We make components for small household appliances and now want a product of our own for discount retailers.
It is a low-cost round robot vacuum cleaner for flats with hard floors and a few thin rugs.

1. We plan 100,000 a year. Parts and assembly may cost US$18 each, without tooling.
2. We have a toolroom, presswork, die casting, plastics and rubber moulding, turning, painting, board assembly and hand assembly. Motors, cells, springs, foam, connectors and fasteners come from regular suppliers.
3. It must pass under furniture and between chair legs: at most 330 mm across (soft bristles apart), 75 mm high and 1.3 kg empty.
4. It sweeps a lane of at least 250 mm and picks up dust, hair, crumbs and sand. We want 2 l/s of air through the inlet, and 600 Pa with the inlet closed.
5. It holds 0.1 kg of dirt, and at least 150 ml. The user empties it from above, without tools and without turning the robot over.
6. It runs on 3.7 V nominal, draws about 5 W while cleaning and lasts 1.5 hours on a charge. It charges from our 5 V, 1 A lead, which ends in a 3.5 x 1.35 mm barrel plug. The owner can change the battery with a screwdriver.
7. It travels at about 0.2 m/s, climbs threshold ramps of 1:12 and crosses sills of 4 mm.
8. It notices furniture at a push of 2 N or less, and stops at stairs, also in daylight.
9. With the dirt container out, a finger of 10 mm must not reach the fan.
10. It starts from one touch on top, or from a phone. To match the retailers' range it is white with a silver top, and has a raised round control ahead of the middle.

**Design reasoning**

**What the brief asks of the structure**

1. **Load cases.** I size for 1.3 kg plus 0.1 kg of dirt, or 13.7 N. A 1:12 ramp takes 13.7/12 = 1.1 N; with a twentieth of the weight for rolling, the wheels must push 1.8 N. On a 4 mm sill, a 50 mm wheel carrying half the weight needs 6.9 N x 13.6 mm = 0.094 N m for a moment. The caster's 18 mm roller needs a push of 7.5/5 = 1.5 times its load there.

2. **Finding its way.** A laser scanner would take a large part of US$18. I use a bumper, three drop sensors and a gyroscope. The robot makes no map and covers a room less evenly. The raised round control holds only the start key and status lamp.

3. **Picking up.** A driven roller brush would reach into rugs. It needs a sixth motor, and even at a wheel motor's 0.2 A it adds 0.7 W to a budget that is already spent. Two side brushes therefore flick dirt to a 40 x 8 mm slot. Their centres are 158 mm apart and their radius is 62 mm, so they sweep 282 mm. The 34 mm between them is covered by soft flaps that gather from a lane 80 mm wide.

**Fitting it into 68 mm**

4. **Plan.** The body is 300 mm across. It has 8 mm of ground clearance, 50 mm of body and 10 mm of turret; the heads of the two bumper screws hang 2 mm below the underside. The bin stands between the wheel units, right over the slot, so dirt rises straight into it. The fan lies behind it, under the bin's shallow neck. Battery and brush drives lie forward and keep the weight on the caster.

5. **Ramps.** The underside rises by 6.5° behind y -92. The turning point of that slope is 82 mm behind the axle and 8 mm up, so the robot can pitch by about 5.5°; 1:12 is 4.8°.

6. **Shells.** A stamped floor of 0.8 mm steel, 300 mm across, would weigh 440 g; 2 mm of ABS weighs 150 g. ABS also gives pockets, bosses and clips in the same shot, so chassis, top shell, bumper and lid are moulded in it.

**Four gearboxes from one set of parts**

7. **Wheels.** Each has a size 300 brushed motor and four 3:1 stages, 81:1 in all. At 82 rpm the 50 mm tyre runs at 0.21 m/s. The rated 0.037 N m at each wheel gives 3.0 N together, against 1.8 N needed. The stalled 0.21 N m covers the sill.

8. **Brushes.** They use the same case, pinion and cluster gears with three stages, 27:1, and a slower winding. One robot thus holds four equal cases, four pinions and ten cluster gears, which serves the cost.

9. **Teeth.** At stall the last mesh carries 0.21 N m / 9 mm = 23 N on a face 3 mm wide. With module 0.5 and a form factor of 0.3 that is about 50 MPa. Acetal stands this only briefly, so the controller must cut off a blocked motor.

10. **No wheel springs.** Two wheels and a caster always stand on three points. Sprung units would grip better on uneven floors, but cost more parts. A wheel's bearing reaches to within 0.8 mm of the tyre's middle, so the weight hardly tilts the shaft.

**Air and dirt**

11. **Fan.** A 58 mm impeller at 8,000 rpm is meant to give 340 Pa at 2 l/s. Slot, filter, ducts and grille use up about 50, 220, 30 and 40 Pa. Through 310 mm² of slot the air rises at 6.5 m/s. Closed-inlet suction of 600 Pa needs ½ x 1.2 x 31.6², a tip speed reached at 10,400 rpm. The motor runs 12,000 rpm free, so this is possible but unproven: at 10,400 rpm it has only 0.75 mN m left, and if the impeller asks more, it needs a faster winding.

12. **Bin.** In front of the filter it is about 131 x 53 mm inside, and 31 mm deep up to the mouth of its inlet chimney. Less the chimney, that is 200 ml. The chimney keeps dirt from falling back without a flap. Three clips press the bin on foam gaskets. Clear SAN shows the filling, and a soft TPU cover seals the rim.

13. **Guard.** Eight spokes cross the 34 mm fan inlet. The largest circle that passes between them is 8.3 mm.

**Touching furniture, stopping at stairs**

14. **Bumper.** It slides 3.5 mm on two shoulder screws. Two acetal paddles push it out and swing flags into light gates on the main board. The springs have 0.21 N/mm and are squeezed 5 mm; with levers of 11 mm to the spring and 18 mm to the line of the bumper's push, the pair gives 1.3 N at rest. At the end the squeeze is 7 mm and the second lever 21 mm, which makes 1.5 N.

15. **Drop sensors.** One looks down 38 mm ahead of the caster's contact, and one 47 mm ahead of each axle. At 0.21 m/s the front one leaves 0.18 s. Their diodes are pulsed and their receivers read lit and dark, so daylight can't pass for a floor.

**Power and leads**

16. **Battery.** The motors draw 1.3 A and the electronics about 0.1 A: 5.2 W. Two 18650 cells in parallel hold 3,000 mAh, 11.1 Wh, for 2.1 h. One 2,600 mAh cell would do when new, but at three quarters of its capacity it gives only 1.4 h.

17. **Leads.** No lead crosses a moving joint. Those from the rear run over the wheel pockets, outside the bin's bay. Battery and wheel motors have connector types of their own, and the rear panel has the only five-way plug. Brush and fan plugs are alike, as are the two wheel plugs and the drop sensors' three, so assemblers must go by place, and a run of every drive and sensor at the end of the line must catch a swap.

**Making**

- Moulded ABS: shells, bumper, lid, turret and cap, gear cases, wheels, hatches, brush hubs, sensor hoods and fan parts. Walls are mostly 1.2 to 2 mm and draft is mostly 0.6°, or 3° where the mould's halves shut on each other.
- Moulded acetal and nylon: gears, pinions, gearbox covers, paddles and caster, because they slide.
- Moulded TPE: tyres and inlet lip. Moulded PC: sensor windows and light guide. Moulded SAN and TPU: bin, its cover and the filter's screen.
- Lid, turret and cap are sprayed silver.
- Die-cut foam: two gaskets and two battery pads. Coiled wire, from the spring supplier: paddle springs and touch electrode. Board assembly: one main, one key and three sensor boards.
- Bought: five motors of one frame size with three windings, battery, filter, bristle tufts, switch, charge socket, connectors, pins and screws.

**Assembly**

1. Press pins into the gear cases, screw on motors with their pinions, set the gears and close the covers. Fit wheels and tyres.
2. Fit caster, inlet lip, drop sensors, charge socket and switch to the chassis, then the fan and its cover.
3. Add brush units, then wheel units from below with their hatches.
4. Fit the main board, plug in the leads and add the paddles.
5. Build key board and turret into the top shell. Plug in its 220 mm lead with the shell lying beside the chassis, and close with six screws.
6. Fit bin, lid, bumper and brush hubs; the battery goes in last.

For service, the bin lifts out by two ears, the caster pulls out by hand, and each brush has one screw. A wheel unit's hatch has two, but its lead unplugs only under the top shell.

**Check against the brief**

- Cost: not costed. Parts and assembly must be priced at 100,000 a year against the US$18 before release. The missing scanner and roller, the shared gearbox parts, the single motor size and the unsprung wheels serve it.
- Size: met, 300 mm across and 68 mm high.
- Mass: my budget is 1.0 kg, but the parts add up to an estimated 1.13 kg. That is inside 1.3 kg; to be weighed.
- Lane: met, 282 mm. Along a side wall the bristles stop 9 mm short.
- Pick-up: missed by estimate for coarse sand, the rest to be tested, on thin rugs too. Grit of 1 mm and rice will lift only just, or not at all. Slot and chimney must be narrowed until the air lifts them; the width is to be found by trial, and costs pressure and room for large crumbs.
- Airflow: missed by estimate. Leaks leave 1.8 to 1.9 l/s at the slot. The filter takes 220 of the fan's 340 Pa, so it needs a more open paper, to be chosen by the flow measured at the narrowed slot; it may let more fine dust through. 600 Pa: to be tested.
- Dirt: met, 200 ml and 0.1 kg, emptied from above by hand. Whether the clips let go before the tail lifts is to be tested.
- Supply: 3.7 V and the charging lead met. Power is 5.2 W, slightly over; whether "about 5 W" allows it is still to be asked of the buyer. Running time met on paper, 2.1 h.
- Battery change: met, two screws and a plug.
- Speed and ramp: met, 0.21 m/s and 5.5° of pitch. Sill: torque suffices; grip to be tested, above all while the caster climbs. If the tyres slip then, it needs a larger roller or less load.
- Bumper push: 1.5 N from the springs, straight ahead; friction and slanting pushes to be tested. Stairs and daylight: to be tested.
- Finger: met, 8.3 mm gaps.
- Start and looks: met. Phone: the main board carries a radio controller; the app is still to be written.

The wheel units are not made to bear a person's weight. The model that follows has neither the narrower slot and chimney nor the more open filter paper, and both hold up its release.

design.py (build123d, millimetres) builds the pieces and their assembly, and ends with product, the parts list, where each made piece names the folder of its shop programs. Its other words: bodies: what moves as one, the first standing still; joins: how the copies of a body hold; joints: a tree, each at 0 in the pose drawn; after: joints that move first; holds_by: the pair that keeps a setting, or hand, or load; stops: copies that meet at the end of a range; couples: gears, screws, belts and cables; followers: pushed along until they touch; rolls: how it runs on the floor; springs: their two ends; cables: drawn only; order: each copy with the way it comes from, and how far; show: about six seconds of the product at work; comes_out: pulls right out; along: threaded on before the wire is fixed; limbs: a latch, tab or flap that bends as part of its piece; yearly: how many are made in a year; spec: the ratings, loads, sizes and flows of such a product; turn: leaves its place by turning; drives: what moves each axis; tools: tool points with their payload. Part 1 of 3:

FILE: design.py
"""Slim round robot vacuum: two driven wheels, two side brushes, a fan and a bin under a hinged lid. The front is +y."""

import functools
import math

from build123d import *


# ---- Moulding
DRAFT = 0.6
SHUT_OFF = 3  # draft where the mould's halves shut on each other
WALL = 2  # chassis, top shell, bumper and lid
THIN = 1.6  # inner walls and small mouldings
RIB = 1.4
INSIDE_R = THIN / 2  # where walls meet
PLAY = 0.2  # running fits, on the diameter
GRIP = 0.03  # press fits on steel, on the diameter; a knurl bites 0.2 more
LEAD_IN = 0.4

# ---- Body
BODY_R = 150
HEIGHT = 68
FRONT_R = 144  # the wall behind the bumper
RIM_END_Y = -3.5  # where the rear rim ends
EDGE_R = 3  # top edge of rim and bumper
FOOT_R = 4  # bottom edge of the chassis
Z_BOTTOM = 8  # ground clearance
Z_FLOOR = Z_BOTTOM + WALL
TAIL_Y, TAIL_SLOPE, TAIL_BLEND = -92, 6.5, 30  # the underside rises behind this, so that the robot can pitch by 5.5 degrees on ramps and sills
Z_SEAM = 32  # between chassis and top shell
Z_LEDGE = 55  # under lid and bumper
Z_DECK = 57.5
Z_TOP = 58
Z_CEILING = Z_LEDGE - WALL
DECK_R, DECK_EDGE_R = 133, 2
SHELL_SCREWS = [(side * x, y) for x, y in ((62, 114), (95, 36), (88, -96)) for side in (-1, 1)]
Z_TOWER = 41  # where the shells' bosses meet
TOWER_D, TOWER_BORE, TOWER_SOCKET = 9.6, 6.4, 1.2
TOWER_PLAY = 0.5  # of socket and screw hole: the two shells shrink unlike by 0.35 between the farthest towers
GUSSET_ANGLES = [30, 48, 78, 102, 132, 150, 190, 205, 240, 255, 315, 335, 350]
GUSSET_L, GUSSET_H = 6, 16

# ---- Tapping screws: 2.6 for the structure, 2.2 for small units
SCREW_L = 8
BIG_D, BIG_PILOT, BIG_HOLE, BIG_BOSS = 2.6, 2, 2.9, 5.6
SMALL_D, SMALL_PILOT, SMALL_HOLE, SMALL_BOSS = 2.2, 1.7, 2.5, 4.8
SHORT_SCREW_L = 6.5
BOSS_CORE = 3.2
WASHER_HEAD_D = 7.5
SHOULDER_D, SHOULDER_L, SHOULDER_HEAD_D = 5, 2.5, 9
JOURNAL_D = 5.5  # caster stem and paddle pivots
PIN_D, KNURL_D, KNURL_RIDGES = 2, 2.18, 12

# ---- Lid
LID_R = 134
LID_GAP = 0.6
LID_FRONT_Y = 68
LID_NOTCH_R = 48.5
COLLAR_R = LID_NOTCH_R - 0.8
LID_EDGE_R = 1.2
LID_RIBS_X = (70, 100)
LID_RIBS_Y = (-100, -55, -10, 25)
TAB_ROOT, TAB_TIP, TAB_L, TAB_T = 26, 20, 8, 1.4
TAB_BEAD_L, TAB_BEAD_W = 17, 2.4  # along its tip
RECESS_W, RECESS_R, Z_RECESS = 31, 146, 52.5  # finger recess under the tab
HINGE_X, HINGE_Y, HINGE_Z = 96, 65.2, 53.8
LID_OPEN = 100
LUG_W, LUG_R, HINGE_PIN_L = 8, 2.5, 32
LID_BAND = (10, 50)  # between these the lid thickens to 3 toward its hinge
BRIDGE_W, BRIDGE_R = 4, 2.1  # the pins' cradles
KEEPER_BARB, KEEPER_BEND = 0.6, 4.8  # a springy jaw keeps each pin in them; degrees
TROUGH_X, TROUGH_Y0, Z_TROUGH = 41.7, 61.5, 48.9  # the lid's front edge dips into it
TROUGH_Y1 = HINGE_Y + (Z_TOP - HINGE_Z - (Z_DECK - HINGE_Z) * math.cos(math.radians(LID_OPEN))) / math.sin(math.radians(LID_OPEN))  # the deck's edge stops the open lid, and leaves it a gap of 2 to swing in
CATCH_Y, Z_CATCH, CATCH_LEAD = -127, 40.5, 6  # the edge that the hook holds under
HOOK_BEND = 6  # degrees
HOOK_W, HOOK_T, HOOK_GAP, HOOK_BARB = 10, 1.3, 0.2, 1.2  # it lets go at about 3.3 N, before the robot's tail lifts

# ---- Turret
TURRET_Y = 84
TURRET_R = 37.5
CAP_R = 36.3
Z_TURRET, TURRET_OPEN_R = 53.5, 29  # its foot, which is open round the key board
Z_RIM = HEIGHT - THIN
SLOT_ANGLE, SLOT_SPAN, SLOT_R = 19, 16, 40  # bayonet entries beside the turret
TWIST = 22
LOCK_Y = -33  # lock screw, from the turret's centre
SYMBOL_R, SYMBOL_W, SYMBOL_GAP, SYMBOL_Y = 10, 1.7, 38, -1  # lamp window: ring, stroke, half of its gap, its centre
SYMBOL_BAR = (-2, 13)
GUIDE_R, GUIDE_T = 15, 1.2
KEY_L, KEY_W, KEY_HOLE_X, Z_KEY = 44, 34, 18, 58.6  # key board
KEY_SOCKET_Y = -12
LEAD_HOLE = (16, 10)  # under that socket
TOUCH_SPRING_D, TOUCH_WIRE, TOUCH_FREE = 10, 0.4, 8

# ---- Bumper
BUMPER_IN_R = 138
BUMPER_END_Y = 7
BUMPER_TRAVEL = 3.5
TONGUE_X, TONGUE_W, GUIDE_Y = 114, 14, 62  # tongues and their shoulder screws
TOE_X, TOE_Y = 45, 126  # short tongues that hold the bumper's front down
Z_TONGUE_ROOF = Z_FLOOR + 0.3
GLIDE_ANGLES, GLIDE_R = (8, 45, 90, 135, 172), 140.5  # pads under the flange
PIVOT_X, PIVOT_Y, Z_PADDLE, PADDLE_H, PADDLE_T = 24, 125, 41, 5, 2.4  # paddles
PADDLE_POST_D, PADDLE_STOP_GAP = 8.6, 0.4
NOSE_X, NOSE_R = 46, 2  # where a paddle bears on the bumper
PADDLE_SWING = 13
FLAG_Y, FLAG_TIP_X, FLAG_T = 96.7, 14.8, 1.2
GATE_X, GATE_Y = 13, 98
SPRING_Y, SPRING_SEAT_X, SPRING_D, SPRING_WIRE, SPRING_FREE = 114, 7.8, 6, 0.45, 20

# ---- Size 300 can motor
MOTOR_D, MOTOR_L, MOTOR_CAP, MOTOR_TABS = 24.4, 12.3, 2.5, 2.5
MOTOR_SHAFT_D, MOTOR_SHAFT_L, MOTOR_BOSS_D, MOTOR_BOSS_H = 2, 8, 6, 1.2
MOTOR_HOLE_X, MOTOR_TAB_X, MOTOR_SCREW_L = 8.5, 8, 4
MOTOR_KNURL = (3.5, 6.5)

# ---- Gearbox, from the motor's face along the shaft
MODULE, PINION_TEETH, GEAR_TEETH, SHIFT, BACKLASH = 0.5, 12, 36, 0.3, 0.1
STAGE = GEAR_TEETH / PINION_TEETH
CENTRES = MODULE * (PINION_TEETH + GEAR_TEETH) / 2
PIN_ANGLES = (30, 90, 150)
WHEEL_CLUSTERS, BRUSH_CLUSTERS = 3, 2
GEAR_W, CLUSTER_L, LEVEL = 2.6, 6.8, 3.8  # a wheel stays 0.8 clear of the pinion two levels below
GEAR_LEVELS = [(k + 1) * LEVEL for k in range(4)]
END_PLAY = 0.2  # at each end
GEAR_PIN_L, GEAR_PIN_STARTS, PIN_BOSS_D = 12, (1.2, 5, 8.2), 4.3
PIN_HOLE, PIN_SLOT = PIN_D + 0.05, PIN_D + 0.4  # in the cover
GEAR_GATE_X, GATE_WELL_D, GATE_WELL = 5.5, 3, 0.6  # the vestige of the brush gear's gate stays inside this dimple
PINION_HOLE, PILOT_D, PILOT_START = 8.6, 4.1, 9.2  # a bridge over the pinion holds the pin that pilots the output gear
CASE_X, CASE_Y0, CASE_Y1, CASE_R, CASE_H = 22.3, -12.8, 24, 3.8, 19.6
CASE_SCREWS = [(x, y) for y in (-9, 20) for x in (-18.5, 18.5)]
BOX_H = CASE_H + THIN
SHAFT_D, SHAFT_FLATS, SHAFT_SEAT_L = 7, 5, 4
BEARING_D, WHEEL_NOSE, BRUSH_NOSE = 10.4, 11, 2.3  # the covers' bearings; the wheel's reaches in to the middle of its tyre
WHEEL_SHOULDER, BRUSH_SHOULDER = BOX_H + WHEEL_NOSE + END_PLAY, BOX_H + BRUSH_NOSE + END_PLAY
NOSE_RIBS, NOSE_RIB_H = ((0, 20.5), (60, 24), (120, 24), (180, 20.5), (240, 13), (300, 13)), 7  # angle and reach
HUB_WEB = 1.5

# ---- Wheels and caster
WHEEL_X, WHEEL_Y, WHEEL_D, WHEEL_W = 120, -10, 50, 14
RIM_D, TREAD_RIBS, TREAD_DEPTH, TYRE_KEYS = 44, 28, 1, 6
ARCH_GAP = 1.2  # round the tyre as it is stretched on its rim
AXLE_Z = WHEEL_D / 2
WHEEL_MOTOR_X = 87  # the motor's face
BAY_X = 71.2  # inner end of the wheel pocket
Z_HATCH = AXLE_Z + CASE_Y0  # the gearbox lies on the hatch
HATCH_SCREW_X, HATCH_SCREW_Y = 79, 17.5
Z_MOTOR_ROOF = AXLE_Z + MOTOR_D / 2 + 1
CASTER_Y, TRAIL, ROLLER_D, ROLLER_W, ROLLER_PIN_L = 102, 6, 18, 12, 16
FORK_R, Z_FORK_SKIRT, Z_FORK_TOP, FORK_T, CHEEK_T = 17.5, 13, 21.6, 1.8, 2.4
WELL_R, Z_WELL, Z_SWIVEL = 19, 22.3, 29
STEM_SLIT, STEM_BARB, STEM_HOLD, STEM_BEND = 1.8, 0.45, 35, 4  # the split stem snaps in, and pulls out by hand for cleaning; degrees

# ---- Side brushes
BRUSH_X, BRUSH_Y, BRUSH_R = 79, 85, 62
TUFTS, TUFT_SPREAD, STRANDS = 6, 19, 7
BRUSH_ANGLES = (53, 20)  # of a tuft of the left and of the right brush
Z_PLINTH, HUB_RECESS_R, HUB_RECESS_TOP_R = 18, 20, 13.5
Z_BRUSH_MOTOR = Z_PLINTH + BOX_H
HUB_R, HUB_H, HUB_SKIN = 12, 7.5, 1.2
Z_HUB = Z_BRUSH_MOTOR - BRUSH_SHOULDER - HUB_H  # flush with the underside
ROOT_W, ROOT_T, TUFT_SLOPE, KNOT_W, KNOT_R0, KNOT_R1 = 3.5, 2, 30, 4.6, 6.8, 8.2  # a tuft's root and its fused end

# ---- Air path
INLET_Y, INLET_L, INLET_W, INLET_CORNER = 17, 40, 8, 3.5  # 2 l/s rise through it at 6.5 m/s
Z_LIP, Z_LIP_BAR, Z_LIP_SEAT = 1.5, 5, Z_BOTTOM + RIB  # gaps to the floor behind and ahead of the slot; the lip's plate lies flush in a recess
FLAP_ROOT, FLAP_TIP, FLAP_TRAIL, FLAP_SLIT = 1.1, 0.7, 25, 1.2
WING_ANGLE, WING_L, LIP_FRONT_Y = 35, 24, 33.5  # they gather dirt from a lane 80 wide
STUDS, STUD_D, STUD_BARB = [(side * x, y) for x, y in ((11, 29.5), (29, 23.5)) for side in (-1, 1)], 3, 0.6
GASKET_W, INLET_GASKET_T, FAN_GASKET_T, GASKET_LEFT = 5, 3, 5, 0.7  # semi-closed-cell EPDM foam, squeezed by 30 %: 3.5 N for both
Z_INLET = Z_LIP_SEAT + WALL
FAN_Y, IMPELLER_R, BLADES, BLADE_SWEEP, BLADE_T, EYE_R = -85, 29, 15, 25, 1.3, 21
SCROLL_R, SCROLL_STEP, SCROLL_CORNER, SCROLL_WALL, Z_VOLUTE = 35.5, 4, 3, 1.2, 30
DUCT_X0, DUCT_X1, DUCT_X2, FLARE_Y, FLARE_ANGLE = 22, 46, 81, -97, 65  # the duct widens to its grille
Z_MOUNT, Z_FAN_MOTOR, MOUNT_R, MOUNT_ANGLES, MOUNT_BOSS_H = Z_FLOOR + THIN, 25.3, 17.5, (90, 210, 330), 5.2
Z_IMPELLER, Z_BLADES, Z_DOME, DOME_R = 17.6, 28.8, 30.5, 16.4
Z_GUARD, OUTLET_R, SPOKES, SPOKE_H = 37.5, 17, 8, 2.5
GRILLE_COLUMNS, GRILLE_ROWS, GRILLE_W, GRILLE_H, GRILLE_PITCH, Z_GRILLE = 5, 3, 10, 3, 4.3, 18.2
BIN_X, BIN_Y0, BIN_Y1, BIN_CORNER, NECK_R = 67, -38, 31.5, 5, 27
BIN_WALL, COVER_LIP = 1.5, 2.5
SQUEEZE = 0.4  # of the soft cover and screen on the bin, a side
Z_BIN, Z_NECK, Z_BIN_TOP = Z_INLET + GASKET_LEFT * INLET_GASKET_T, Z_GUARD + GASKET_LEFT * FAN_GASKET_T, 53.4
Z_CHIMNEY = 46  # 200 ml lie below its mouth
EAR_Y, EAR_L, EAR_W = -55, 6, 18  # the bin is lifted by these, on both sides of its neck
PEEL_Y, PEEL_L, PEEL_W = -25, 10, 14  # the cover is pulled off by this tab
CLIP_X, CLIP_W, CLIP_BEND, Z_BEAD, BEAD, BEAD_HOLD, BEAD_LEAD = 42, 9, 4, 29, 1, 42, 25  # three clips hold it on its gaskets with 9 N
WELL_GAP, BAY_GAP, CLIP_ROOM, BAY_WALL = 2, 2.3, 5.2, 1.2  # round the bin: in the top shell's well, in the chassis's bay under it, behind a clip
Z_WELL_FOOT, Z_SCOOP, SCOOP_L, SCOOP_W = 42, 35.6, 22, 24
GUIDE_GAP, Z_GUIDE_RAMP = 0.3, (17, 30)  # ribs in the bay centre the bin over this height
FILTER_Y, FILTER_L, FILTER_H, FILTER_T, PLEATS = -32.5, 120, 35, 8, 40
SCREEN_T = 1.2

# ---- Electrics
PACK_L, PACK_W, PACK_T = 69, 37, 19  # two 18650 cells side by side, with their protection board
PACK_X, PACK_Y, Z_PACK = 9, 58, Z_BOTTOM + THIN
PACK_BAY_X, PACK_HATCH_X, PACK_SCREW_X, PACK_GAP = 44, 53, 48, 1
PAD_L, PAD_W, PAD_T, PAD_GAP, PAD_PITCH = 10, 26, 2, 1.3, 40  # foam, which presses the pack on its hatch
Z_PACK_ROOF = Z_PACK + PACK_T + PAD_GAP
PACK_SOCKET = (-35.5, 53)  # under the main board, in the battery's bay
XH_PITCH, XH_L, XH_W, XH_H, XH_PLUG_H = 2.5, 9.9, 5.75, 7, 9.8  # JST XH, 3 ways
BOARD_T, BOARD_CORNER = 1.6, 2
BOARD_X, BOARD_Y0, BOARD_Y1, Z_BOARD = 52, 42, 106, 34.5
BOARD_SCREWS = [(x, y) for y in (46, 102) for x in (-48, 48)]
SOCKETS = {  # on the main board: ways, place, turn. Motors have two ways, drop sensors three; key and rear panel each have a size of their own
    "panel": (5, (-17, 46), 0), "fan": (2, (39, 46), 0), "left wheel": (2, (-48, 54.5), 90), "right wheel": (2, (48, 54.5), 90),
    "left brush": (2, (-48, 93), 90), "right brush": (2, (48, 93), 90), "left drop": (3, (-48, 80), 90), "right drop": (3, (48, 80), 90),
    "front drop": (3, (0, 102), 0), "key": (4, (-31, 88), 270)}
PH_WAYS = (2, 3, 4, 5)
PH_PITCH, PH_W, PH_H, PH_PLUG_H = 2, 4.5, 6, 8  # JST PH
EH_SOCKETS = ("left wheel", "right wheel")  # the bridges' outputs take JST EH, so that no lead of a brush or the fan fits them
EH_PITCH, EH_L, EH_W, EH_H, EH_PLUG_H = 2.5, 7.5, 3.8, 6, 8.1  # JST EH, 2 ways
PACK_WIRE_D, WIRE_D, CORE_D = 1.6, 1.2, 1  # 22 AWG for the battery, 26 AWG for power, 28 AWG for signals
CHANNEL_X = 80  # the leads from the rear run over the wheel motors, outside the bin's bay
DROP_R, DROP_ANGLES = 134, (164, 90, 16)
DROP_HOLE_X, Z_DROP, DROP_SOCKET_Y = 10.5, 19.5, -6.3
WINDOW_L, WINDOW_W, WINDOW_T, EYE_X, EYE_D = 14.4, 9.2, 1.2, 2.6, 4.1
PANEL_Y, NICHE_X0, NICHE_X1, Z_NICHE, Z_PANEL = -145, -22, 17, 29.5, 22.5
SWITCH_X, SWITCH_CUT = -10.5, (13.5, 8.5)  # rocker switch 15 x 10.5
JACK_X, JACK_HOLE, JACK_FLATS = 7.5, 8.2, 7.5  # DC socket 3.5 x 1.35, M8
PANEL_T = 1.9


# ---- Sketches and features that many pieces share
def polar(r, angle, about=(0, 0)):
    return about[0] + r * math.cos(math.radians(angle)), about[1] + r * math.sin(math.radians(angle))


def lean(height, draft=DRAFT):
    """How far a drafted wall leans in over a height."""
    return abs(height) * math.tan(math.radians(draft))


def discs(d, *centres):
    with BuildSketch() as plan:
        with Locations(*(centres or [(0, 0)])):
            Circle(d / 2)
    return plan.sketch


def oblong(x0, x1, y0, y1, corner=0, grow=0):
    with BuildSketch() as plan:
        with Locations(((x0 + x1) / 2, (y0 + y1) / 2)):
            Rectangle(abs(x1 - x0) + 2 * grow, abs(y1 - y0) + 2 * grow)
        if corner:
            fillet(plan.vertices(), corner + grow)
    return plan.sketch


def sector(r0, r1, a0, a1):
    with BuildSketch() as plan:
        with BuildLine():
            ThreePointArc(polar(r1, a0), polar(r1, (a0 + a1) / 2), polar(r1, a1))
            Line(polar(r1, a1), polar(r0, a1))
            ThreePointArc(polar(r0, a1), polar(r0, (a0 + a1) / 2), polar(r0, a0))
            Line(polar(r0, a0), polar(r1, a0))
        make_face()
    return plan.sketch


def prism(plan, z0, z1, draft=DRAFT):
    """A plan extruded from z0 to z1; the draft narrows it on the way."""
    faces = [face if face.normal_at().Z > 0 else -face for face in plan.faces()]
    solids = [Solid.extrude_taper(face, (0, 0, abs(z1 - z0)), draft) if draft else Solid.extrude(face, (0, 0, abs(z1 - z0))) for face in faces]
    return Compound([(solid if z1 > z0 else solid.mirror(Plane.XY)).moved(Location((0, 0, z0))) for solid in solids])


def pad(plan, z0, z1, draft=DRAFT):
    add(prism(plan, z0, z1, draft))


def pocket(plan, z0, z1, draft=DRAFT):
    add(prism(plan, z0, z1, draft), mode=Mode.SUBTRACT)


def trim(plan, z0, z1, draft=DRAFT):
    add(prism(plan, z0, z1, draft), mode=Mode.INTERSECT)


def holes(d, centres, z0, z1):
    pocket(discs(d, *centres), z0, z1, 0)


def pilots(d, centres, z_mouth, z_end, core=0):
    """Drafted holes for tapping screws. In a tall boss, a wider core from the far end meets each beyond the screw's reach."""
    z_meet = z_mouth + math.copysign(SCREW_L - 0.5, z_end - z_mouth) if core else z_end
    pocket(discs(d + lean(SCREW_L), *centres), z_mouth, z_meet)
    if core:
        pocket(discs(core, *centres), z_end, z_meet)


def lead_ins(d, centres, z, way):
    """Chamfers at the mouths of holes that run up (1) or down (-1) from z."""
    with Locations(*[(x, y, z) for x, y in centres]):
        add(turned((0, 0), (d / 2 + LEAD_IN, 0), (d / 2 - 0.1, way * (LEAD_IN + 0.1)), (0, way * (LEAD_IN + 0.1))), mode=Mode.SUBTRACT)


def inside_corners(shape):
    """The edges at which two faces meet in a notch."""
    normals, corners = {}, ShapeList()
    for face in shape.faces():
        for edge in face.edges():
            normal = face.normal_at(edge @ 0.5)
            if edge in normals and normals[edge].cross(normal).dot(edge % 0.5) > 0.2:
                corners.append(edge)
            normals[edge] = normal
    return corners


def uprights(shape):
    """The inside corners that run along the pull."""
    return inside_corners(shape).filter_by(lambda edge: edge.bounding_box().size.Z > 1)


def roots(shape, z):
    """The inside corners that lie at one height."""
    return inside_corners(shape).filter_by(lambda edge: abs(edge.center().Z - z) < 0.01 and edge.bounding_box().size.Z < 0.01)


def cup(plan, z0, z1, r, draft=DRAFT):
    """A drafted prism whose edges at z1 are rounded."""
    body = prism(plan, z0, z1, draft).solid()
    return body.fillet(r, body.edges().group_by(Axis.Z)[-1 if z1 > z0 else 0])


def both_sides(shape, mode=Mode.ADD):
    add([*shape.solids(), *(solid.mirror(Plane.YZ) for solid in shape.solids())], mode=mode)


def turned(*profile):
    """A body of revolution about z, from points (r, z); a third number rounds that corner."""
    with BuildPart() as body:
        with BuildSketch(Plane.XZ) as section:
            with BuildLine():
                Polyline(*[point[:2] for point in profile], close=True)
            make_face()
            for r, z, *radius in profile:
                if radius and radius[0]:
                    fillet(section.vertices().sort_by_distance((r, z, 0))[0], radius[0])
        revolve(axis=Axis.Z)
    return body.part


def drum(r, z0, z1, edge=0):
    """A drafted cylinder of radius r at z0, its edge at z1 rounded."""
    return turned((0, z0), (r, z0), (r - lean(z1 - z0), z1, edge), (0, z1))


def along_x(section, x0, x1):
    """A section in (y, z), extruded from x0 to x1."""
    return prism(section, x0, x1, 0).moved(Plane.YZ.location)


def along_y(section, y0, y1, draft=0):
    """A section in (x, z), extruded from y0 to y1."""
    return prism(section, -y0, -y1, draft).moved(Plane.XZ.location)


def outline(*points):
    with BuildSketch() as plan:
        with BuildLine():
            Polyline(*points, close=True)
        make_face()
    return plan.sketch


def arch(centre, z, r, z_foot):
    """A section with a round top about (centre, z) and drafted legs down to z_foot."""
    left, right = polar(r, 180 - DRAFT, (centre, z)), polar(r, DRAFT, (centre, z))
    flare = lean(right[1] - z_foot)
    with BuildSketch() as section:
        with BuildLine():
            ThreePointArc(right, (centre, z + r), left)
            Polyline(left, (left[0] - flare, z_foot), (right[0] + flare, z_foot), right)
        make_face()
    return section.sketch


def flatted(d, flats):
    with BuildSketch() as plan:
        Circle(d / 2)
        Rectangle(d + 1, flats, mode=Mode.INTERSECT)
    return plan.sketch


def rear_rim(inset):
    """All that lies behind the ends of the rear rim."""
    return oblong(-2 * BODY_R, 2 * BODY_R, -2 * BODY_R, RIM_END_Y - inset)


def tub(inset, z0, z1, front_edge, rear_edge, z_front=None):
    """The top shell's outside, less inset: full radius behind the bumper's ends, set back behind the bumper."""
    with BuildPart() as body:
        add(drum(BODY_R - inset, z0, z1, rear_edge))
        trim(rear_rim(inset), z0, z1)
        add(drum(FRONT_R - inset, z0, z_front or z1, front_edge))
    return body.part


def tail_rise(y):
    return lean(min(y - TAIL_Y, 0), TAIL_SLOPE)


@functools.cache
def pan(inset):
    """The chassis's outside, less inset: the top shell's outline, over an underside that rises at the tail."""
    floor, far = Z_BOTTOM + inset, BODY_R + 10
    with BuildSketch() as side:
        add(outline((far, floor), (far, Z_TOP), (-far, Z_TOP), (-far, floor + tail_rise(-far)), (TAIL_Y, floor)))
        fillet(side.vertices().sort_by_distance((TAIL_Y, floor, 0))[0], TAIL_BLEND - inset)
    with BuildPart() as body:
        add(drum(BODY_R - inset, Z_SEAM, 0).rotate(Axis.Z, 90))
        add(along_x(side.sketch, -far, far), mode=Mode.INTERSECT)
        fillet([edge for edge in body.faces().filter_by(GeomType.CONE).edges() if edge.bounding_box().max.Z < Z_SEAM - 1], FOOT_R - inset)
        trim(rear_rim(inset), Z_SEAM, 0)
        add(drum(FRONT_R - inset, Z_SEAM, floor, FOOT_R - inset) & prism(oblong(-far, far, TAIL_Y / 2, far), 0, Z_TOP, 0))
    return body.part


# ---- Chassis
DROP_PLACES = [Location((*polar(DROP_R, angle), 0), angle - 90) for angle in DROP_ANGLES]
BRUSHES = [(-BRUSH_X, BRUSH_Y), (BRUSH_X, BRUSH_Y)]
BRUSH_SCREWS = [(bx + x, by - y) for bx, by in BRUSHES for x, y in CASE_SCREWS[:3]]  # the fourth screw only closes the gearbox
PACK_SCREWS = [(-PACK_SCREW_X, PACK_Y), (PACK_SCREW_X, PACK_Y)]
HATCH_SCREWS = [*[(side * HATCH_SCREW_X, WHEEL_Y + way * HATCH_SCREW_Y) for side in (-1, 1) for way in (-1, 1)], *PACK_SCREWS]
PAD_XS = [PACK_X + way * PAD_PITCH / 2 for way in (-1, 1)]
GUIDE_SCREWS = [(-TONGUE_X, GUIDE_Y), (TONGUE_X, GUIDE_Y)]
MOUNT_SCREWS = [polar(MOUNT_R, angle, (0, FAN_Y)) for angle in MOUNT_ANGLES]
TONGUES = [(TONGUE_X, GUIDE_Y - 6), (TOE_X, TOE_Y)]  # middle and rear end of the right ones
CLIP_PLACES = [Location((0, BIN_Y1, 0)), Location((-CLIP_X, BIN_Y0, 0), 180), Location((CLIP_X, BIN_Y0, 0), 180)]  # on the bin's wall; y points away from it
FORK_PLACES = [Location((side * CHANNEL_X, WHEEL_Y, Z_MOTOR_ROOF + THIN), 90) for side in (-1, 1)]
GUIDE_PLACES = [  # on the bin's wall, as the clips; with the gap to the bay's wall
    *[(Location((side * 48, BIN_Y1, 0)), CLIP_ROOM) for side in (-1, 1)], *[(Location((side * 57, BIN_Y0, 0), 180), BAY_GAP) for side in (-1, 1)],
    *[(Location((side * BIN_X, y, 0), -side * 90), BAY_GAP) for side in (-1, 1) for y in (BIN_Y0 + 9, BIN_Y1 - 9)]]
SCROLL_CENTRES = [(DUCT_X1 - SCROLL_R - k * SCROLL_STEP, FAN_Y - drop * SCROLL_STEP) for k, drop in ((3, 0), (2, 0), (2, 1))]
FAN_SCREWS = [*[polar(SCROLL_R + k * SCROLL_STEP + 3.2, angle, SCROLL_CENTRES[k]) for k, angle in enumerate((230, 140, 42))], polar(3.2, FLARE_ANGLE, polar(28, FLARE_ANGLE - 90, (DUCT_X1, FLARE_Y)))]
PIVOTS = [(-PIVOT_X, PIVOT_Y), (PIVOT_X, PIVOT_Y)]
Z_SPRING = Z_PADDLE + PADDLE_H / 2
Z_PIVOT_TOP = Z_PADDLE + PADDLE_H + 0.3


def cell(plan, top, r):
    """A box that opens to the floor, rounded all over."""
    box = prism(plan, Z_BOTTOM, top).solid()
    return box.fillet(r, box.edges().sort_by(Axis.Z)[4:])


def wheel_pocket(grow=0, back=0):
    """Room for the right wheel unit, open to the floor: hatch, motor, gearbox, a rib that keeps it, wheel. back: how far its outside runs on into the bin's bay."""
    box_end, foot = WHEEL_MOTOR_X + BOX_H, Z_BOTTOM
    roof = AXLE_Z + CASE_Y1
    gap, r = END_PLAY + lean(roof - foot), INSIDE_R + grow
    with BuildPart() as drive:
        add(cell(oblong(WHEEL_MOTOR_X, WHEEL_X, WHEEL_Y - CASE_X, WHEEL_Y + CASE_X, grow=gap + grow), roof + grow, r))
        add(cell(oblong(BAY_X - back, box_end, WHEEL_Y - MOTOR_D / 2 - 0.6, WHEEL_Y + MOTOR_D / 2 + 0.6, grow=gap + grow), Z_MOTOR_ROOF + grow, r))
        trim(oblong(0, box_end + gap + grow, -BODY_R, BODY_R), foot, Z_TOP)
        if back:
            fillet(inside_corners(drive.part), INSIDE_R)
    with BuildPart() as room:
        add(along_x(arch(WHEEL_Y, AXLE_Z, WHEEL_D / 2 + TYRE_STRETCH + ARCH_GAP + grow, foot), WHEEL_X - WHEEL_W, WHEEL_X + WHEEL_W))
        trim(oblong(WHEEL_X - WHEEL_W / 2 - 2.5, WHEEL_X + WHEEL_W / 2 + 2, WHEEL_Y - WHEEL_D, WHEEL_Y + WHEEL_D, grow=grow), foot, Z_TOP)
        fillet(room.faces().sort_by(Axis.X)[-1].edges().sort_by(Axis.Z)[1:], r)
        pocket(oblong(0, BODY_R, -BODY_R, BODY_R), Z_CEILING - PLAY, Z_TOP, 0)  # the arch's outside is flat under the top shell
        pad(oblong(box_end - 1, WHEEL_X, WHEEL_Y - CASE_X + 0.7, WHEEL_Y + CASE_X - 0.7, grow=grow), foot, roof - 1.4 + grow)
        add(drive.part)
        pad(oblong(BAY_X, WHEEL_MOTOR_X + 1, WHEEL_Y - CASE_X, WHEEL_Y + CASE_X, grow=gap + grow), foot, Z_HATCH + grow)
    return room.part


def plug_hole():
    """In the right wheel pocket's roof: the plug on the motor's leads is passed up through it."""
    return prism(oblong(BAY_X + 0.2, BAY_X + PH_W + 1.2, WHEEL_Y - 4, WHEEL_Y + 4), Z_TOWER, Z_MOTOR_ROOF - 0.3)


def pack_plan(half_l, grow=0, back=0):
    return oblong(-half_l, half_l, PACK_Y - PACK_W / 2 - PACK_GAP - back, PACK_Y + PACK_W / 2 + PACK_GAP, 2, grow)


def pack_bay(grow=0, back=0):
    """Room for the battery and its plug, and for the hatch under them. back: how far its outside runs on into the bin's bay."""
    gap = lean(Z_PACK_ROOF - Z_BOTTOM)
    with BuildPart() as room:
        add(cup(pack_plan(PACK_BAY_X, gap + grow, back), Z_BOTTOM, Z_PACK_ROOF + grow, INSIDE_R + grow))
        pad(pack_plan(PACK_HATCH_X, gap + grow, back), Z_BOTTOM, Z_HATCH + grow)
    return room.part


def hub_recess(grow=0):
    """A brush's hub lies in this cone, out of the way of sills."""
    roof = Z_PLINTH - THIN
    slope = (HUB_RECESS_R - HUB_RECESS_TOP_R) / (roof - Z_BOTTOM)
    wider = grow * math.hypot(1, slope)
    return turned((0, Z_BOTTOM), (HUB_RECESS_R + wider, Z_BOTTOM), (HUB_RECESS_TOP_R + wider - grow * slope, roof + grow, INSIDE_R + grow), (0, roof + grow))


def tongue_recesses(grow=0):
    """Under the floor, for the bumper's right tongues, with room to yaw."""
    return Compound([prism(oblong(x - TONGUE_W / 2 - 2, x + TONGUE_W / 2 + 2, y - BUMPER_TRAVEL - 1, BODY_R, 2, grow), Z_BOTTOM, Z_TONGUE_ROOF + grow) for x, y in TONGUES])


def ramp(depth, angle):
    """The height of a face that stands at an angle to the pull."""
    return depth / math.tan(math.radians(angle))


Z_CLIP_TIP = Z_BEAD + 0.1 + ramp(BEAD, BEAD_HOLD)


def clip_taper():
    """A clip narrows toward its tip, and so does the steel that rises under its barb."""
    return prism(oblong(-CLIP_W / 2, CLIP_W / 2, -1.5, 2 * CLIP_ROOM, grow=0.4), Z_BOTTOM, Z_TOWER, SHUT_OFF)


def bin_clip():
    """A springy arm whose barb lies over a bead of the bin."""
    face, foot, top = BEAD + PLAY, Z_FLOOR - 1, Z_CLIP_TIP + 3.2
    root = face + lean(Z_BEAD - foot)
    with BuildPart() as clip:
        add(along_x(outline((root, foot), (root + THIN, foot), (root + THIN - lean(top - foot), top), (THIN, top), (0, Z_CLIP_TIP + 0.4), (0, Z_CLIP_TIP),
                            (face, Z_CLIP_TIP - ramp(face, BEAD_HOLD))), -CLIP_W, CLIP_W))
        add(clip_taper(), mode=Mode.INTERSECT)
    return clip.part


def clip_window(z_top):
    """Through the floor under a clip's barb, for the mould."""
    return prism(oblong(-CLIP_W, CLIP_W, -CLIP_ROOM, BEAD + PLAY + 0.03 + lean(Z_BEAD - Z_BOTTOM)), Z_BOTTOM, z_top) & clip_taper()


def bay_plan(grow=0):
    """Inside the wall that shuts the bin off from the electrics; it leaves the clips room to bend."""
    wall, back = BIN_Y0 - BAY_GAP - grow, BIN_Y0 - CLIP_ROOM - grow
    half, flank = CLIP_W / 2 + 1.5 + grow * math.tan(math.radians(45 / 2)), wall - back
    with BuildSketch() as plan:
        add(oblong(-BIN_X - BAY_GAP, BIN_X + BAY_GAP, BIN_Y0 - BAY_GAP, BIN_Y1 + CLIP_ROOM, BIN_CORNER - 0.5, grow))
        for x in (-CLIP_X, CLIP_X):
            add(outline((x - half, back), (x + half, back), (x + half + flank, wall), (x - half - flank, wall)))
        fillet(plan.vertices().group_by(Axis.Y)[0], 2 + grow)
        fillet([v for v in plan.vertices() if abs(v.Y - wall) < 0.01 and abs(v.X) < BIN_X - BIN_CORNER], 3.5 - grow)
    return plan.sketch


def bay_wall():
    """It rises to the top shell's well, and in front laps outside it."""
    top, lap = Z_WELL_FOOT - PLAY, Z_WELL_FOOT + 3
    with BuildPart() as wall:
        pad(bay_plan(BAY_WALL + lean(lap - Z_FLOOR)), Z_FLOOR, lap)
        pocket(bay_plan(), lap, Z_FLOOR)
        pocket(oblong(-BODY_R, BODY_R, -BODY_R, BIN_Y1 + WELL_GAP + THIN + PLAY), lap, top)
        pocket(neck_plan(WELL_GAP + THIN + PLAY), Z_LEDGE, Z_SCOOP - THIN - PLAY)
    return wall.part


def bin_guide(gap):
    """A rib on the bay's wall: its ramp leads the bin in from anywhere in the well, and the bin stands on its foot."""
    (z_near, z_far), foot = Z_GUIDE_RAMP, Z_FLOOR - 1
    near, back = GUIDE_GAP - lean(Z_BIN_TOP - z_near), gap + 0.4
    with BuildPart() as rib:
        add(along_x(outline((-6, foot), (back, foot), (back, z_far + back - gap), (WELL_GAP, z_far - gap + WELL_GAP), (near, z_near), (near - 0.1, Z_BIN), (-5.9, Z_BIN)), -RIB, RIB))
        trim(oblong(-THIN / 2, THIN / 2, -10, 10), foot, Z_TOP)
    return rib.part


def scroll(grow=0):
    """The fan's volute in three growing arcs, and its duct to the rear."""
    first, second, third = SCROLL_CENTRES
    r, side = SCROLL_R + grow, DUCT_X0 - grow
    knee, flare_end = grow * math.tan(math.radians(FLARE_ANGLE / 2)), FLARE_Y - ramp(DUCT_X2 - DUCT_X1, FLARE_ANGLE)
    cutwater = (side, FAN_Y - math.sqrt(r ** 2 - (side - first[0]) ** 2))
    flare = (DUCT_X1 + grow, FLARE_Y + knee), (DUCT_X2 + grow, flare_end + knee)
    with BuildSketch() as plan:
        with BuildLine():
            Polyline(cutwater, (side, -BODY_R - 10 + grow), (DUCT_X2 + grow, -BODY_R - 10 + grow), flare[1], flare[0], (DUCT_X1 + grow, third[1]))
            CenterArc(third, r + 2 * SCROLL_STEP, 0, 90)
            CenterArc(second, r + SCROLL_STEP, 90, 90)
            ThreePointArc(polar(r, 180, first), polar(r, -120, first), cutwater)
        make_face()
        for corner, way in ((cutwater, -1), (flare[0], -1), (flare[1], 1)):
            fillet(plan.vertices().sort_by_distance((*corner, 0))[0], SCROLL_CORNER + way * grow)
    return plan.sketch


def niche(grow=0):
    """In the rear wall, for switch and charge socket."""
    return along_y(oblong(NICHE_X0, NICHE_X1, 0, Z_NICHE, 2, grow), -BODY_R - 1, PANEL_Y + grow, 2)


def rear_openings():
    """Switch cut-out, socket hole and exhaust slots, all along y."""
    with BuildPart() as openings:
        with BuildSketch(Plane.XZ.offset(-PANEL_Y - PANEL_T - 1)):
            with Locations((SWITCH_X, Z_PANEL)):
                Rectangle(SWITCH_CUT[0] + PLAY, SWITCH_CUT[1])  # longer for a panel over 1.5
            with Locations((JACK_X, Z_PANEL)):
                add(flatted(JACK_HOLE, JACK_FLATS))
        extrude(amount=PANEL_T + 2)
        for column in range(GRILLE_COLUMNS):
            x = DUCT_X0 + 1.2 + column * (GRILLE_W + THIN)
            inside = -math.sqrt((BODY_R - 2 * WALL) ** 2 - (x + GRILLE_W) ** 2)
            for z in (Z_GRILLE + row * GRILLE_PITCH for row in range(GRILLE_ROWS)):
                add(along_y(oblong(x, x + GRILLE_W, z, z + GRILLE_H, 0.8), -BODY_R - 1, inside))
    return openings.part


def spring_seat():
    """A cross wall on the caster well with three fins that hold the right paddle spring's end."""
    top, half, foot = Z_SPRING + SPRING_D / 2, SPRING_D / 2, Z_WELL + 1
    back = SPRING_SEAT_X + lean(Z_SPRING - half - foot)
    with BuildPart() as seat:
        pad(oblong(back - 1.8, back, SPRING_Y - half - 1, SPRING_Y + half + 1), foot, top)
        for way in (-1, 1):
            pad(oblong(back - 1.8, back + 3, SPRING_Y + way * (half - 0.05), SPRING_Y + way * (half + 1.55)), foot, top)
        pad(oblong(back - 1, back + 3, SPRING_Y - 0.75, SPRING_Y + 0.75), foot, Z_SPRING - half - 0.1)
    return seat.part


def paddle_stop():
    """A rib on the right paddle's post. Its finger holds the paddle against its spring until the bumper is on."""
    face, top = PIVOT_X + PADDLE_T / 2 + PADDLE_STOP_GAP - lean(Z_PADDLE - Z_FLOOR), Z_PADDLE + PADDLE_H - 1
    with BuildPart() as stop:
        pad(oblong(face, face + 2.2, SPRING_Y - 2.5, PIVOT_Y), Z_FLOOR, top)
        pocket(oblong(PIVOT_X, face + 4, SPRING_Y + 2.5, BODY_R), top, Z_PADDLE - 0.5)
    return stop.part


@functools.cache
def make_chassis():
    inside = pan(WALL / 2)
    front = drum(FRONT_R - WALL / 2, Z_SEAM, Z_BOTTOM + 0.5, FOOT_R - 0.5)
    with BuildPart() as volute:
        pad(scroll(SCROLL_WALL + lean(Z_VOLUTE - Z_FLOOR)), Z_FLOOR, Z_VOLUTE)
        pad(discs(BIG_BOSS + 0.4, *FAN_SCREWS), Z_FLOOR, Z_VOLUTE)
        pocket(scroll(), Z_VOLUTE, Z_FLOOR)
        fillet(uprights(volute.part).filter_by(lambda edge: edge.center().Y > -BODY_R), INSIDE_R + 0.2)
        pocket(oblong(DUCT_X1 - 2, DUCT_X1 + 4, FAN_Y - 6, FAN_Y - 2), Z_VOLUTE, Z_VOLUTE - 2, 0)  # for the fan motor's leads
        add(inside, mode=Mode.INTERSECT)
    with BuildPart() as tongue_roof:
        add(tongue_recesses(THIN))
        add(front, mode=Mode.INTERSECT)
    with BuildPart() as panel:
        pad(oblong(NICHE_X0 - THIN, NICHE_X1 + THIN, -BODY_R, PANEL_Y + PANEL_T), Z_FLOOR - 1, Z_NICHE + THIN)
        add(inside, mode=Mode.INTERSECT)
    drop_screws = [tuple((place * Pos(way * DROP_HOLE_X, 0)).position)[:2] for place in DROP_PLACES for way in (-1, 1)]
    with BuildPart() as chassis:
        add(pan(0))
        add(pan(WALL), mode=Mode.SUBTRACT)

        # walls and towers that stand on the floor, rounded where they meet
        add(pack_bay(THIN, BAY_GAP + THIN))
        both_sides(wheel_pocket(THIN, BAY_GAP + THIN))
        pocket(bay_plan(), Z_WELL_FOOT + 3, Z_FLOOR)
        add(bay_wall())
        fillet(inside_corners(chassis.part).filter_by(lambda edge: Z_HATCH + 2 * THIN < edge.center().Z < Z_MOTOR_ROOF + WALL and abs(edge.center().X) < BAY_X
                                                      and edge.center().Y > BIN_Y0), INSIDE_R)
        add(cup(discs(2 * (WELL_R + THIN), (0, CASTER_Y)), Z_FLOOR, Z_WELL + WALL, INSIDE_R + THIN))
        pad(discs(TOWER_D, *SHELL_SCREWS), Z_FLOOR, Z_TOWER + TOWER_SOCKET)
        pad(discs(PADDLE_POST_D, *PIVOTS), Z_FLOOR, Z_PADDLE)
        pad(discs(BIG_BOSS + 0.4, *BOARD_SCREWS), Z_FLOOR, Z_BOARD)
        add([volute.part, *[Pos(*centre) * hub_recess(THIN) for centre in BRUSHES]])
        fillet(inside_corners(chassis.part).filter_by(lambda edge: edge.center().Z < Z_FLOOR + tail_rise(edge.center().Y) + 0.5 and edge.center().length < FRONT_R - 2 * FOOT_R), INSIDE_R)

        # what else stands on the floor
        gusset = along_y(outline((-GUSSET_L - 1, Z_FLOOR - 1.2), (-2, Z_FLOOR - 1.2), (0, Z_FLOOR + 2), (0, Z_FLOOR + GUSSET_H), (-2, Z_FLOOR + GUSSET_H)), -1, 1)
        gusset &= prism(oblong(-GUSSET_L - 2, 2, -RIB / 2, RIB / 2), Z_FLOOR - 2, Z_SEAM)
        feet = [polar((FRONT_R if angle < 180 else BODY_R) - WALL / 2, angle) for angle in GUSSET_ANGLES]
        add([gusset.moved(Location((x, y, tail_rise(y)), angle)) for (x, y), angle in zip(feet, GUSSET_ANGLES)])
        add([panel.part, *[bin_guide(gap).moved(place) for place, gap in GUIDE_PLACES]])
        with Locations(*CLIP_PLACES):
            add(bin_clip())
        pad(lip_plan(THIN + PLAY) + inlet_plan(GASKET_W + 0.5), Z_FLOOR, Z_INLET, 0)
        pad(discs(SMALL_BOSS + 2 * THIN + 0.2, *MOUNT_SCREWS), Z_FLOOR, Z_MOUNT)
        pad(discs(2, *[polar(MOTOR_D / 2 - 0.9, angle - 25, (0, FAN_Y)) for angle in MOUNT_ANGLES]), Z_FLOOR, Z_MOUNT + 1)  # centre the fan mount
        with Locations(*FORK_PLACES):  # the leads are pressed in between these
            for way in (-1, 1):
                pad(oblong(-1.5, 1.5, way * WIRE_D / 2, way * (WIRE_D / 2 + RIB)), 0, 7)
        for side in (tongue_roof.part, paddle_stop()):
            both_sides(side)
        pad(discs(JOURNAL_D + PLAY + 2 * WALL, (0, CASTER_Y)), Z_WELL + WALL, Z_SWIVEL)
        both_sides(spring_seat())
        pad(discs(SMALL_BOSS + 2 * THIN + 0.2, *BRUSH_SCREWS), Z_FLOOR, Z_PLINTH)
        pad(discs(JOURNAL_D, *PIVOTS), Z_PADDLE, Z_PIVOT_TOP)
        for centres, d, z0, z1 in ((HATCH_SCREWS, BIG_BOSS, Z_HATCH + 1, Z_HATCH + SCREW_L), (GUIDE_SCREWS, BIG_BOSS, Z_TONGUE_ROOF + 1, Z_TONGUE_ROOF + SCREW_L + 0.5),
                                   (drop_screws, SMALL_BOSS, Z_FLOOR, Z_DROP - WINDOW_T)):
            pad(discs(d, *centres), z0, z1)

        # what is hollowed from below
        both_sides(wheel_pocket(), Mode.SUBTRACT)
        both_sides(plug_hole(), Mode.SUBTRACT)
        both_sides(tongue_recesses(), Mode.SUBTRACT)
        add(pack_bay(), mode=Mode.SUBTRACT)
        stop = PACK_X - PACK_L / 2 - 0.5
        pad(oblong(stop - RIB, stop, PACK_Y - PACK_W / 2 - 2, PACK_Y + PACK_W / 2 + 2), Z_PACK_ROOF, Z_PACK_ROOF - 7)  # keeps the battery off its plug
        with Locations(*[(x, PACK_Y) for x in PAD_XS]):  # these centre it
            for way in (-1, 1):
                pad(oblong(-THIN / 2, THIN / 2, way * PACK_W / 2, way * (PACK_W / 2 + 2)), Z_PACK_ROOF, Z_HATCH + 3)
        pocket(lip_plan(PLAY), Z_BOTTOM, Z_LIP_SEAT, 0)
        pocket(discs(SMALL_BOSS + 0.2, *MOUNT_SCREWS), Z_BOTTOM, Z_FLOOR)
        add(cup(discs(2 * WELL_R, (0, CASTER_Y)), Z_BOTTOM, Z_WELL, INSIDE_R), mode=Mode.SUBTRACT)
        with Locations(*BRUSHES):
            add(hub_recess(), mode=Mode.SUBTRACT)
        pocket(discs(SMALL_BOSS + 0.2, *BRUSH_SCREWS), Z_BOTTOM, Z_PLINTH - THIN)
        pocket(discs(TOWER_BORE, *SHELL_SCREWS), Z_BOTTOM, Z_TOWER - THIN)
        pocket(discs(PADDLE_POST_D - 2 * THIN, *PIVOTS), Z_BOTTOM, Z_PIVOT_TOP - SCREW_L - 3)
        add(niche(), mode=Mode.SUBTRACT)
        add(rear_openings(), mode=Mode.SUBTRACT)

        # openings and holes
        pocket(inlet_plan(), Z_BOTTOM, Z_INLET, 0)
        holes(STUD_D + 0.1, STUDS, Z_BOTTOM, Z_INLET)
        with Locations(PACK_SOCKET):
            pocket(xh_plan(0.6), Z_PACK_ROOF, Z_PACK_ROOF + THIN, 0)
        with Locations(*DROP_PLACES):
            pocket(window_plan(PLAY / 2), Z_BOTTOM, Z_FLOOR, 0)
        pocket(discs(JOURNAL_D + PLAY + 2 * lean(Z_SWIVEL - Z_WELL), (0, CASTER_Y)), Z_WELL, Z_SWIVEL)
        lead_ins(JOURNAL_D + 2 * PLAY, [(0, CASTER_Y)], Z_WELL, 1)
        holes(BEARING_D + PLAY, BRUSHES, Z_BOTTOM, Z_PLINTH)
        holes(SMALL_HOLE, BRUSH_SCREWS + MOUNT_SCREWS, Z_BOTTOM, Z_PLINTH)
        with Locations(*CLIP_PLACES):
            add(clip_window(Z_INLET), mode=Mode.SUBTRACT)
        holes(BIG_BOSS + TOWER_PLAY, SHELL_SCREWS, Z_TOWER, Z_TOWER + TOWER_SOCKET)
        holes(BIG_D + TOWER_PLAY, SHELL_SCREWS, Z_BOTTOM, Z_TOWER)
        pilots(BIG_PILOT, HATCH_SCREWS, Z_HATCH, Z_HATCH + SCREW_L)
        pilots(BIG_PILOT, GUIDE_SCREWS, Z_TONGUE_ROOF, Z_TONGUE_ROOF + SCREW_L + 0.5)
        for centres, z in ((FAN_SCREWS, Z_VOLUTE), (BOARD_SCREWS, Z_BOARD)):
            pilots(BIG_PILOT, centres, z, Z_BOTTOM, BOSS_CORE)
        pilots(BIG_PILOT, PIVOTS, Z_PIVOT_TOP, Z_PIVOT_TOP - SCREW_L - 3)
        pilots(SMALL_PILOT, drop_screws, Z_DROP - WINDOW_T, Z_FLOOR)
    return chassis.part


# ---- Top shell
KNUCKLE_PITCH = LUG_W + BRIDGE_W + 2 * PLAY
BRIDGE_XS = [HINGE_X + k * KNUCKLE_PITCH for k in (-1, 0, 1)]
LUG_XS = [HINGE_X + k * KNUCKLE_PITCH / 2 for k in (-1, 1)]
KEY_SCREWS = [(-KEY_HOLE_X, 0), (KEY_HOLE_X, 0)]


def bin_plan(grow=0):
    """The bin from above: dirt chamber, and a neck that reaches over the fan."""
    with BuildSketch() as plan:
        add(chamber_plan(grow))
        add(oblong(-NECK_R - grow, NECK_R + grow, FAN_Y, 0))
        add(discs(2 * (NECK_R + grow), (0, FAN_Y)))
        fillet([v for v in plan.vertices() if abs(abs(v.X) - NECK_R - grow) < 0.01 and v.Y > FAN_Y + 1], BIN_CORNER + 1 - grow)
    return plan.sketch


def chamber_plan(grow=0):
    return oblong(-BIN_X, BIN_X, BIN_Y0, BIN_Y1, BIN_CORNER, grow)


def neck_plan(grow=0):
    """The shallow part of the bin's well: the neck, with room for a finger under each ear."""
    with BuildSketch() as plan:
        add(oblong(-NECK_R - SCOOP_L, NECK_R + SCOOP_L, EAR_Y - SCOOP_W / 2, BIN_Y0 + 10, BIN_CORNER, grow))
        add(oblong(-NECK_R - grow, NECK_R + grow, FAN_Y, EAR_Y))
        add(discs(2 * (NECK_R + grow), (0, FAN_Y)))
    return plan.sketch


def neck_well(grow=0):
    return cup(neck_plan(WELL_GAP + grow), Z_LEDGE, Z_SCOOP - grow, INSIDE_R + grow)


def ear_plan(grow=0):
    """The bin's right ear."""
    return oblong(NECK_R - 1, NECK_R + EAR_L, EAR_Y - EAR_W / 2, EAR_Y + EAR_W / 2, 0.6, grow)

def peel_plan(grow=0):
    """The tab of the bin's cover."""
    return oblong(BIN_X - PEEL_L, BIN_X + THIN + PEEL_L, PEEL_Y - PEEL_W / 2, PEEL_Y + PEEL_W / 2, 4, grow)


def peel_recess(grow=0):
    return prism(peel_plan(WELL_GAP + grow), Z_LEDGE, Z_BIN_TOP - COVER_LIP - 1 - grow)


def trough(grow=0):
    """The right trough of the lid's hinge; its ends slope."""
    inner, outer, low = TROUGH_X - grow, math.sqrt((LID_R + LID_GAP) ** 2 - TROUGH_Y0 ** 2) + grow, Z_DECK - 12
    with BuildPart() as room:
        add(cup(oblong(0, BODY_R, TROUGH_Y0, TROUGH_Y1, grow=grow), Z_DECK, Z_TROUGH - grow, INSIDE_R + grow))
        add(along_y(outline((inner, Z_DECK), (inner + 5.4, low), (outer - 3.6, low), (outer, Z_DECK)), 0, BODY_R), mode=Mode.INTERSECT)
    return room.part


def finger_recess(grow=0):
    with BuildPart() as room:
        pad(oblong(-RECESS_W / 2, RECESS_W / 2, -RECESS_R - 0.6, -LID_R + 3, 4, grow), Z_TOP, Z_RECESS - grow, 8)
        add(drum(RECESS_R + grow, Z_TOP, Z_RECESS - grow), mode=Mode.INTERSECT)
    return room.part


def hook_funnel(grow=0):
    """It leads the lid's hook in, which clicks under its rear edge."""
    return prism(oblong(-HOOK_W / 2 - 1, HOOK_W / 2 + 1, CATCH_Y, CATCH_Y + 4, grow=grow + lean(Z_LEDGE - Z_CATCH, CATCH_LEAD)), Z_LEDGE, Z_CATCH, CATCH_LEAD)


def bayonet_room(start):
    """Under the deck, for one lug of the turret."""
    z0, z1 = Z_TURRET - WALL, Z_DECK - WALL
    with BuildPart() as room:
        add(drum(SLOT_R + 2.5, z0, z1))
        pocket(discs(2 * (TURRET_R - 1)), z1, z0)
        trim(outline((0, 0), polar(2 * SLOT_R, start - SLOT_SPAN / 2 - 1), polar(2 * SLOT_R, start + TWIST + SLOT_SPAN / 2)), z0, z1)
    return room.part.moved(Location((0, TURRET_Y)))


def cradle_sides(x, draft):
    return prism(oblong(x - BRIDGE_W / 2, x + BRIDGE_W / 2, 0, BODY_R, grow=lean(WALL / 2, draft)), Z_TROUGH - WALL, Z_TOP, draft)


def hinge_cradles():
    """The right hinge pin drops into three slots, which the ledge backs against the stop's load. The middle one has no floor, and its front jaw is a barbed spring."""
    r, foot, top = (PIN_D + PLAY) / 2, Z_TROUGH - 0.5, Z_LEDGE - PLAY
    back = oblong(TROUGH_Y0 - 0.5, HINGE_Y - r, foot, top)
    seat = (arch(HINGE_Y, HINGE_Z, BRIDGE_R, foot) & oblong(0, BODY_R, foot, top)) + back - Rot(180, 0, 0) * arch(HINGE_Y, -HINGE_Z, r, -Z_TOP)
    tip = r - KEEPER_BARB
    jaw = outline((HINGE_Y + r, foot), (HINGE_Y + BRIDGE_R + 0.1, foot),
                  *[(HINGE_Y + y, HINGE_Z + z) for y, z in ((BRIDGE_R, 0.3), (1.5, 1.5), (r - 0.1, 1.85), (tip, 1.35), (tip, r), (r, 0.5))])
    with BuildPart() as cradles:
        for x, section, draft in zip(BRIDGE_XS, (seat, back + jaw, seat), (DRAFT, SHUT_OFF, DRAFT)):
            add(along_x(section, x - BRIDGE_W, x + BRIDGE_W) & cradle_sides(x, draft))
    return cradles.part


def keeper_window(z_top):
    """Through the trough's floor under the right jaw's barb, for the mould."""
    r, foot = (PIN_D + PLAY) / 2, Z_TROUGH - WALL
    rear, front = HINGE_Y - r + 0.3, HINGE_Y + r
    section = outline((rear, foot), (front, foot), (front, z_top), (rear + lean(z_top - foot, SHUT_OFF), z_top))
    return along_x(section, 0, BODY_R) & cradle_sides(HINGE_X, SHUT_OFF)


def paddle_window():
    """The right paddle reaches out to the bumper here."""
    top = Z_PADDLE + PADDLE_H + 1
    return prism(oblong(NOSE_X - 5, NOSE_X + 9, PIVOT_Y + 3, BODY_R, grow=lean(top - Z_SEAM, SHUT_OFF)), Z_SEAM, top, SHUT_OFF)


def well_mouth():
    """Under the bin's well, where its shallow part ends."""
    return prism(chamber_plan(WELL_GAP - lean(Z_LEDGE - Z_WELL_FOOT)), Z_WELL_FOOT, Z_SCOOP - THIN, SHUT_OFF)


def deck_core():
    """The front deck and the collar round the turret are hollowed from below, to an even wall."""
    with BuildSketch() as plan:
        Circle(DECK_R - WALL)
        add(oblong(-BODY_R, BODY_R, TROUGH_Y1 + WALL, BODY_R), mode=Mode.INTERSECT)
        add(discs(2 * (COLLAR_R - WALL), (0, TURRET_Y)))
    return plan.sketch


def lead_hole():
    return oblong(-LEAD_HOLE[0] / 2, LEAD_HOLE[0] / 2, KEY_SOCKET_Y - LEAD_HOLE[1] / 2, KEY_SOCKET_Y + LEAD_HOLE[1] / 2, 2)


@functools.cache
def make_top_shell():
    turret, seat_r = (0, TURRET_Y), LID_R + LID_GAP
    key_screws = [(x, TURRET_Y + y) for x, y in KEY_SCREWS]
    with BuildPart() as below:
        pad(discs(2 * BODY_R), Z_SEAM, Z_LEDGE - WALL / 2, 0)
        pad(deck_core(), Z_CEILING, Z_DECK - WALL / 2, 0)
    with BuildSketch() as deck:
        Circle(DECK_R)
        add(oblong(-BODY_R, BODY_R, TROUGH_Y1 - 1, BODY_R), mode=Mode.INTERSECT)
        add(discs(2 * COLLAR_R, turret))
    with BuildPart() as room:
        add(tub(WALL, Z_SEAM, Z_TOP - WALL, INSIDE_R, EDGE_R - WALL, Z_CEILING))
        add(turned((0, Z_CEILING), (seat_r + WALL, Z_CEILING), (seat_r + WALL + 0.05, Z_TOP - WALL, INSIDE_R), (seat_r + 2 * WALL, Z_TOP - WALL), (seat_r + 2 * WALL, Z_TOP), (0, Z_TOP)), mode=Mode.SUBTRACT)
        add(cup(deck_core(), Z_CEILING, Z_DECK - WALL, INSIDE_R, 0))
        pocket(oblong(-RECESS_W / 2, RECESS_W / 2, -BODY_R - 5, -LID_R + 3, 4, THIN), Z_TOP, Z_RECESS - THIN, 8)  # wall of the finger recess
    with BuildPart() as hanging:
        both_sides(trough(THIN))
        add(hook_funnel(THIN))
        pad(discs(2 * (TURRET_R + PLAY + THIN), turret), Z_DECK, Z_TURRET - THIN)
        pad(discs(BIG_BOSS + 0.3, *SHELL_SCREWS[:2]), Z_DECK, Z_TOWER)
        add(below.part, mode=Mode.INTERSECT)
    with BuildPart() as shell:
        add(tub(0, Z_SEAM, Z_TOP, 1, EDGE_R, Z_LEDGE))
        add(turned((0, Z_LEDGE), (seat_r, Z_LEDGE), (seat_r + 0.1, Z_TOP - 0.4), (seat_r + 0.5, Z_TOP), (0, Z_TOP)), mode=Mode.SUBTRACT)
        add(prism(deck.sketch, Z_LEDGE, Z_DECK, 0) & drum(DECK_R - 0.1, Z_LEDGE, Z_DECK, DECK_EDGE_R))
        pad(discs(4, *[polar(GLIDE_R, angle) for angle in GLIDE_ANGLES]), Z_LEDGE, Z_TOP - WALL - PLAY, 0)
        add(room.part, mode=Mode.SUBTRACT)
        pad(chamber_plan(WELL_GAP + THIN), Z_LEDGE, Z_WELL_FOOT)
        add([neck_well(THIN), peel_recess(THIN)])
        pad(discs(BIG_BOSS + 0.3, *SHELL_SCREWS[2:]), Z_LEDGE, Z_TOWER)
        fillet(roots(shell.part, Z_CEILING).filter_by(lambda edge: edge.center().Y > CATCH_Y), INSIDE_R)
        add(hanging.part)

        # bin well, finger recess and catch
        pocket(chamber_plan(WELL_GAP), Z_LEDGE, Z_WELL_FOOT)
        add(well_mouth(), mode=Mode.SUBTRACT)
        add(neck_well(), mode=Mode.SUBTRACT)
        holes(2 * (EYE_R + THIN + 0.3), [(0, FAN_Y)], Z_SEAM, Z_SCOOP)  # for the fan's collar
        add(peel_recess(), mode=Mode.SUBTRACT)
        add(finger_recess(), mode=Mode.SUBTRACT)
        add(hook_funnel(), mode=Mode.SUBTRACT)

        # hinge
        both_sides(trough(), Mode.SUBTRACT)
        both_sides(hinge_cradles())
        both_sides(keeper_window(Z_TROUGH), Mode.SUBTRACT)

        # turret well with its bayonet
        pocket(discs(2 * (TURRET_R + PLAY), turret), Z_DECK, Z_TURRET)
        for start in (SLOT_ANGLE, SLOT_ANGLE + 180):
            add(bayonet_room(start), mode=Mode.SUBTRACT)
        with Locations(turret):
            with PolarLocations(0, 2, SLOT_ANGLE):
                pocket(sector(TURRET_R - 1, SLOT_R, -SLOT_SPAN / 2, SLOT_SPAN / 2), Z_DECK - WALL, Z_DECK, 0)
            pocket(lead_hole(), Z_TURRET - WALL, Z_TURRET, 0)
            holes(BIG_HOLE, [(0, LOCK_Y)], Z_TURRET - WALL, Z_TURRET)
        pad(discs(SMALL_BOSS, *key_screws), Z_TURRET, Z_KEY)
        pilots(SMALL_PILOT, key_screws, Z_KEY, Z_TURRET - 0.4)

        both_sides(paddle_window(), Mode.SUBTRACT)
        pilots(BIG_PILOT, SHELL_SCREWS[:2], Z_TOWER, Z_DECK - WALL)
        pilots(BIG_PILOT, SHELL_SCREWS[2:], Z_TOWER, Z_CEILING)
    return shell.part


# ---- Bumper
def tongue_section(rear, z_far):
    """From a tongue's top face to z_far. It thins toward its rear end, as draft for the mould's slide."""
    top = Z_FLOOR - 0.5
    return outline((rear, z_far), (BODY_R, z_far), (BODY_R, top + lean(BODY_R - rear)), (rear, top))
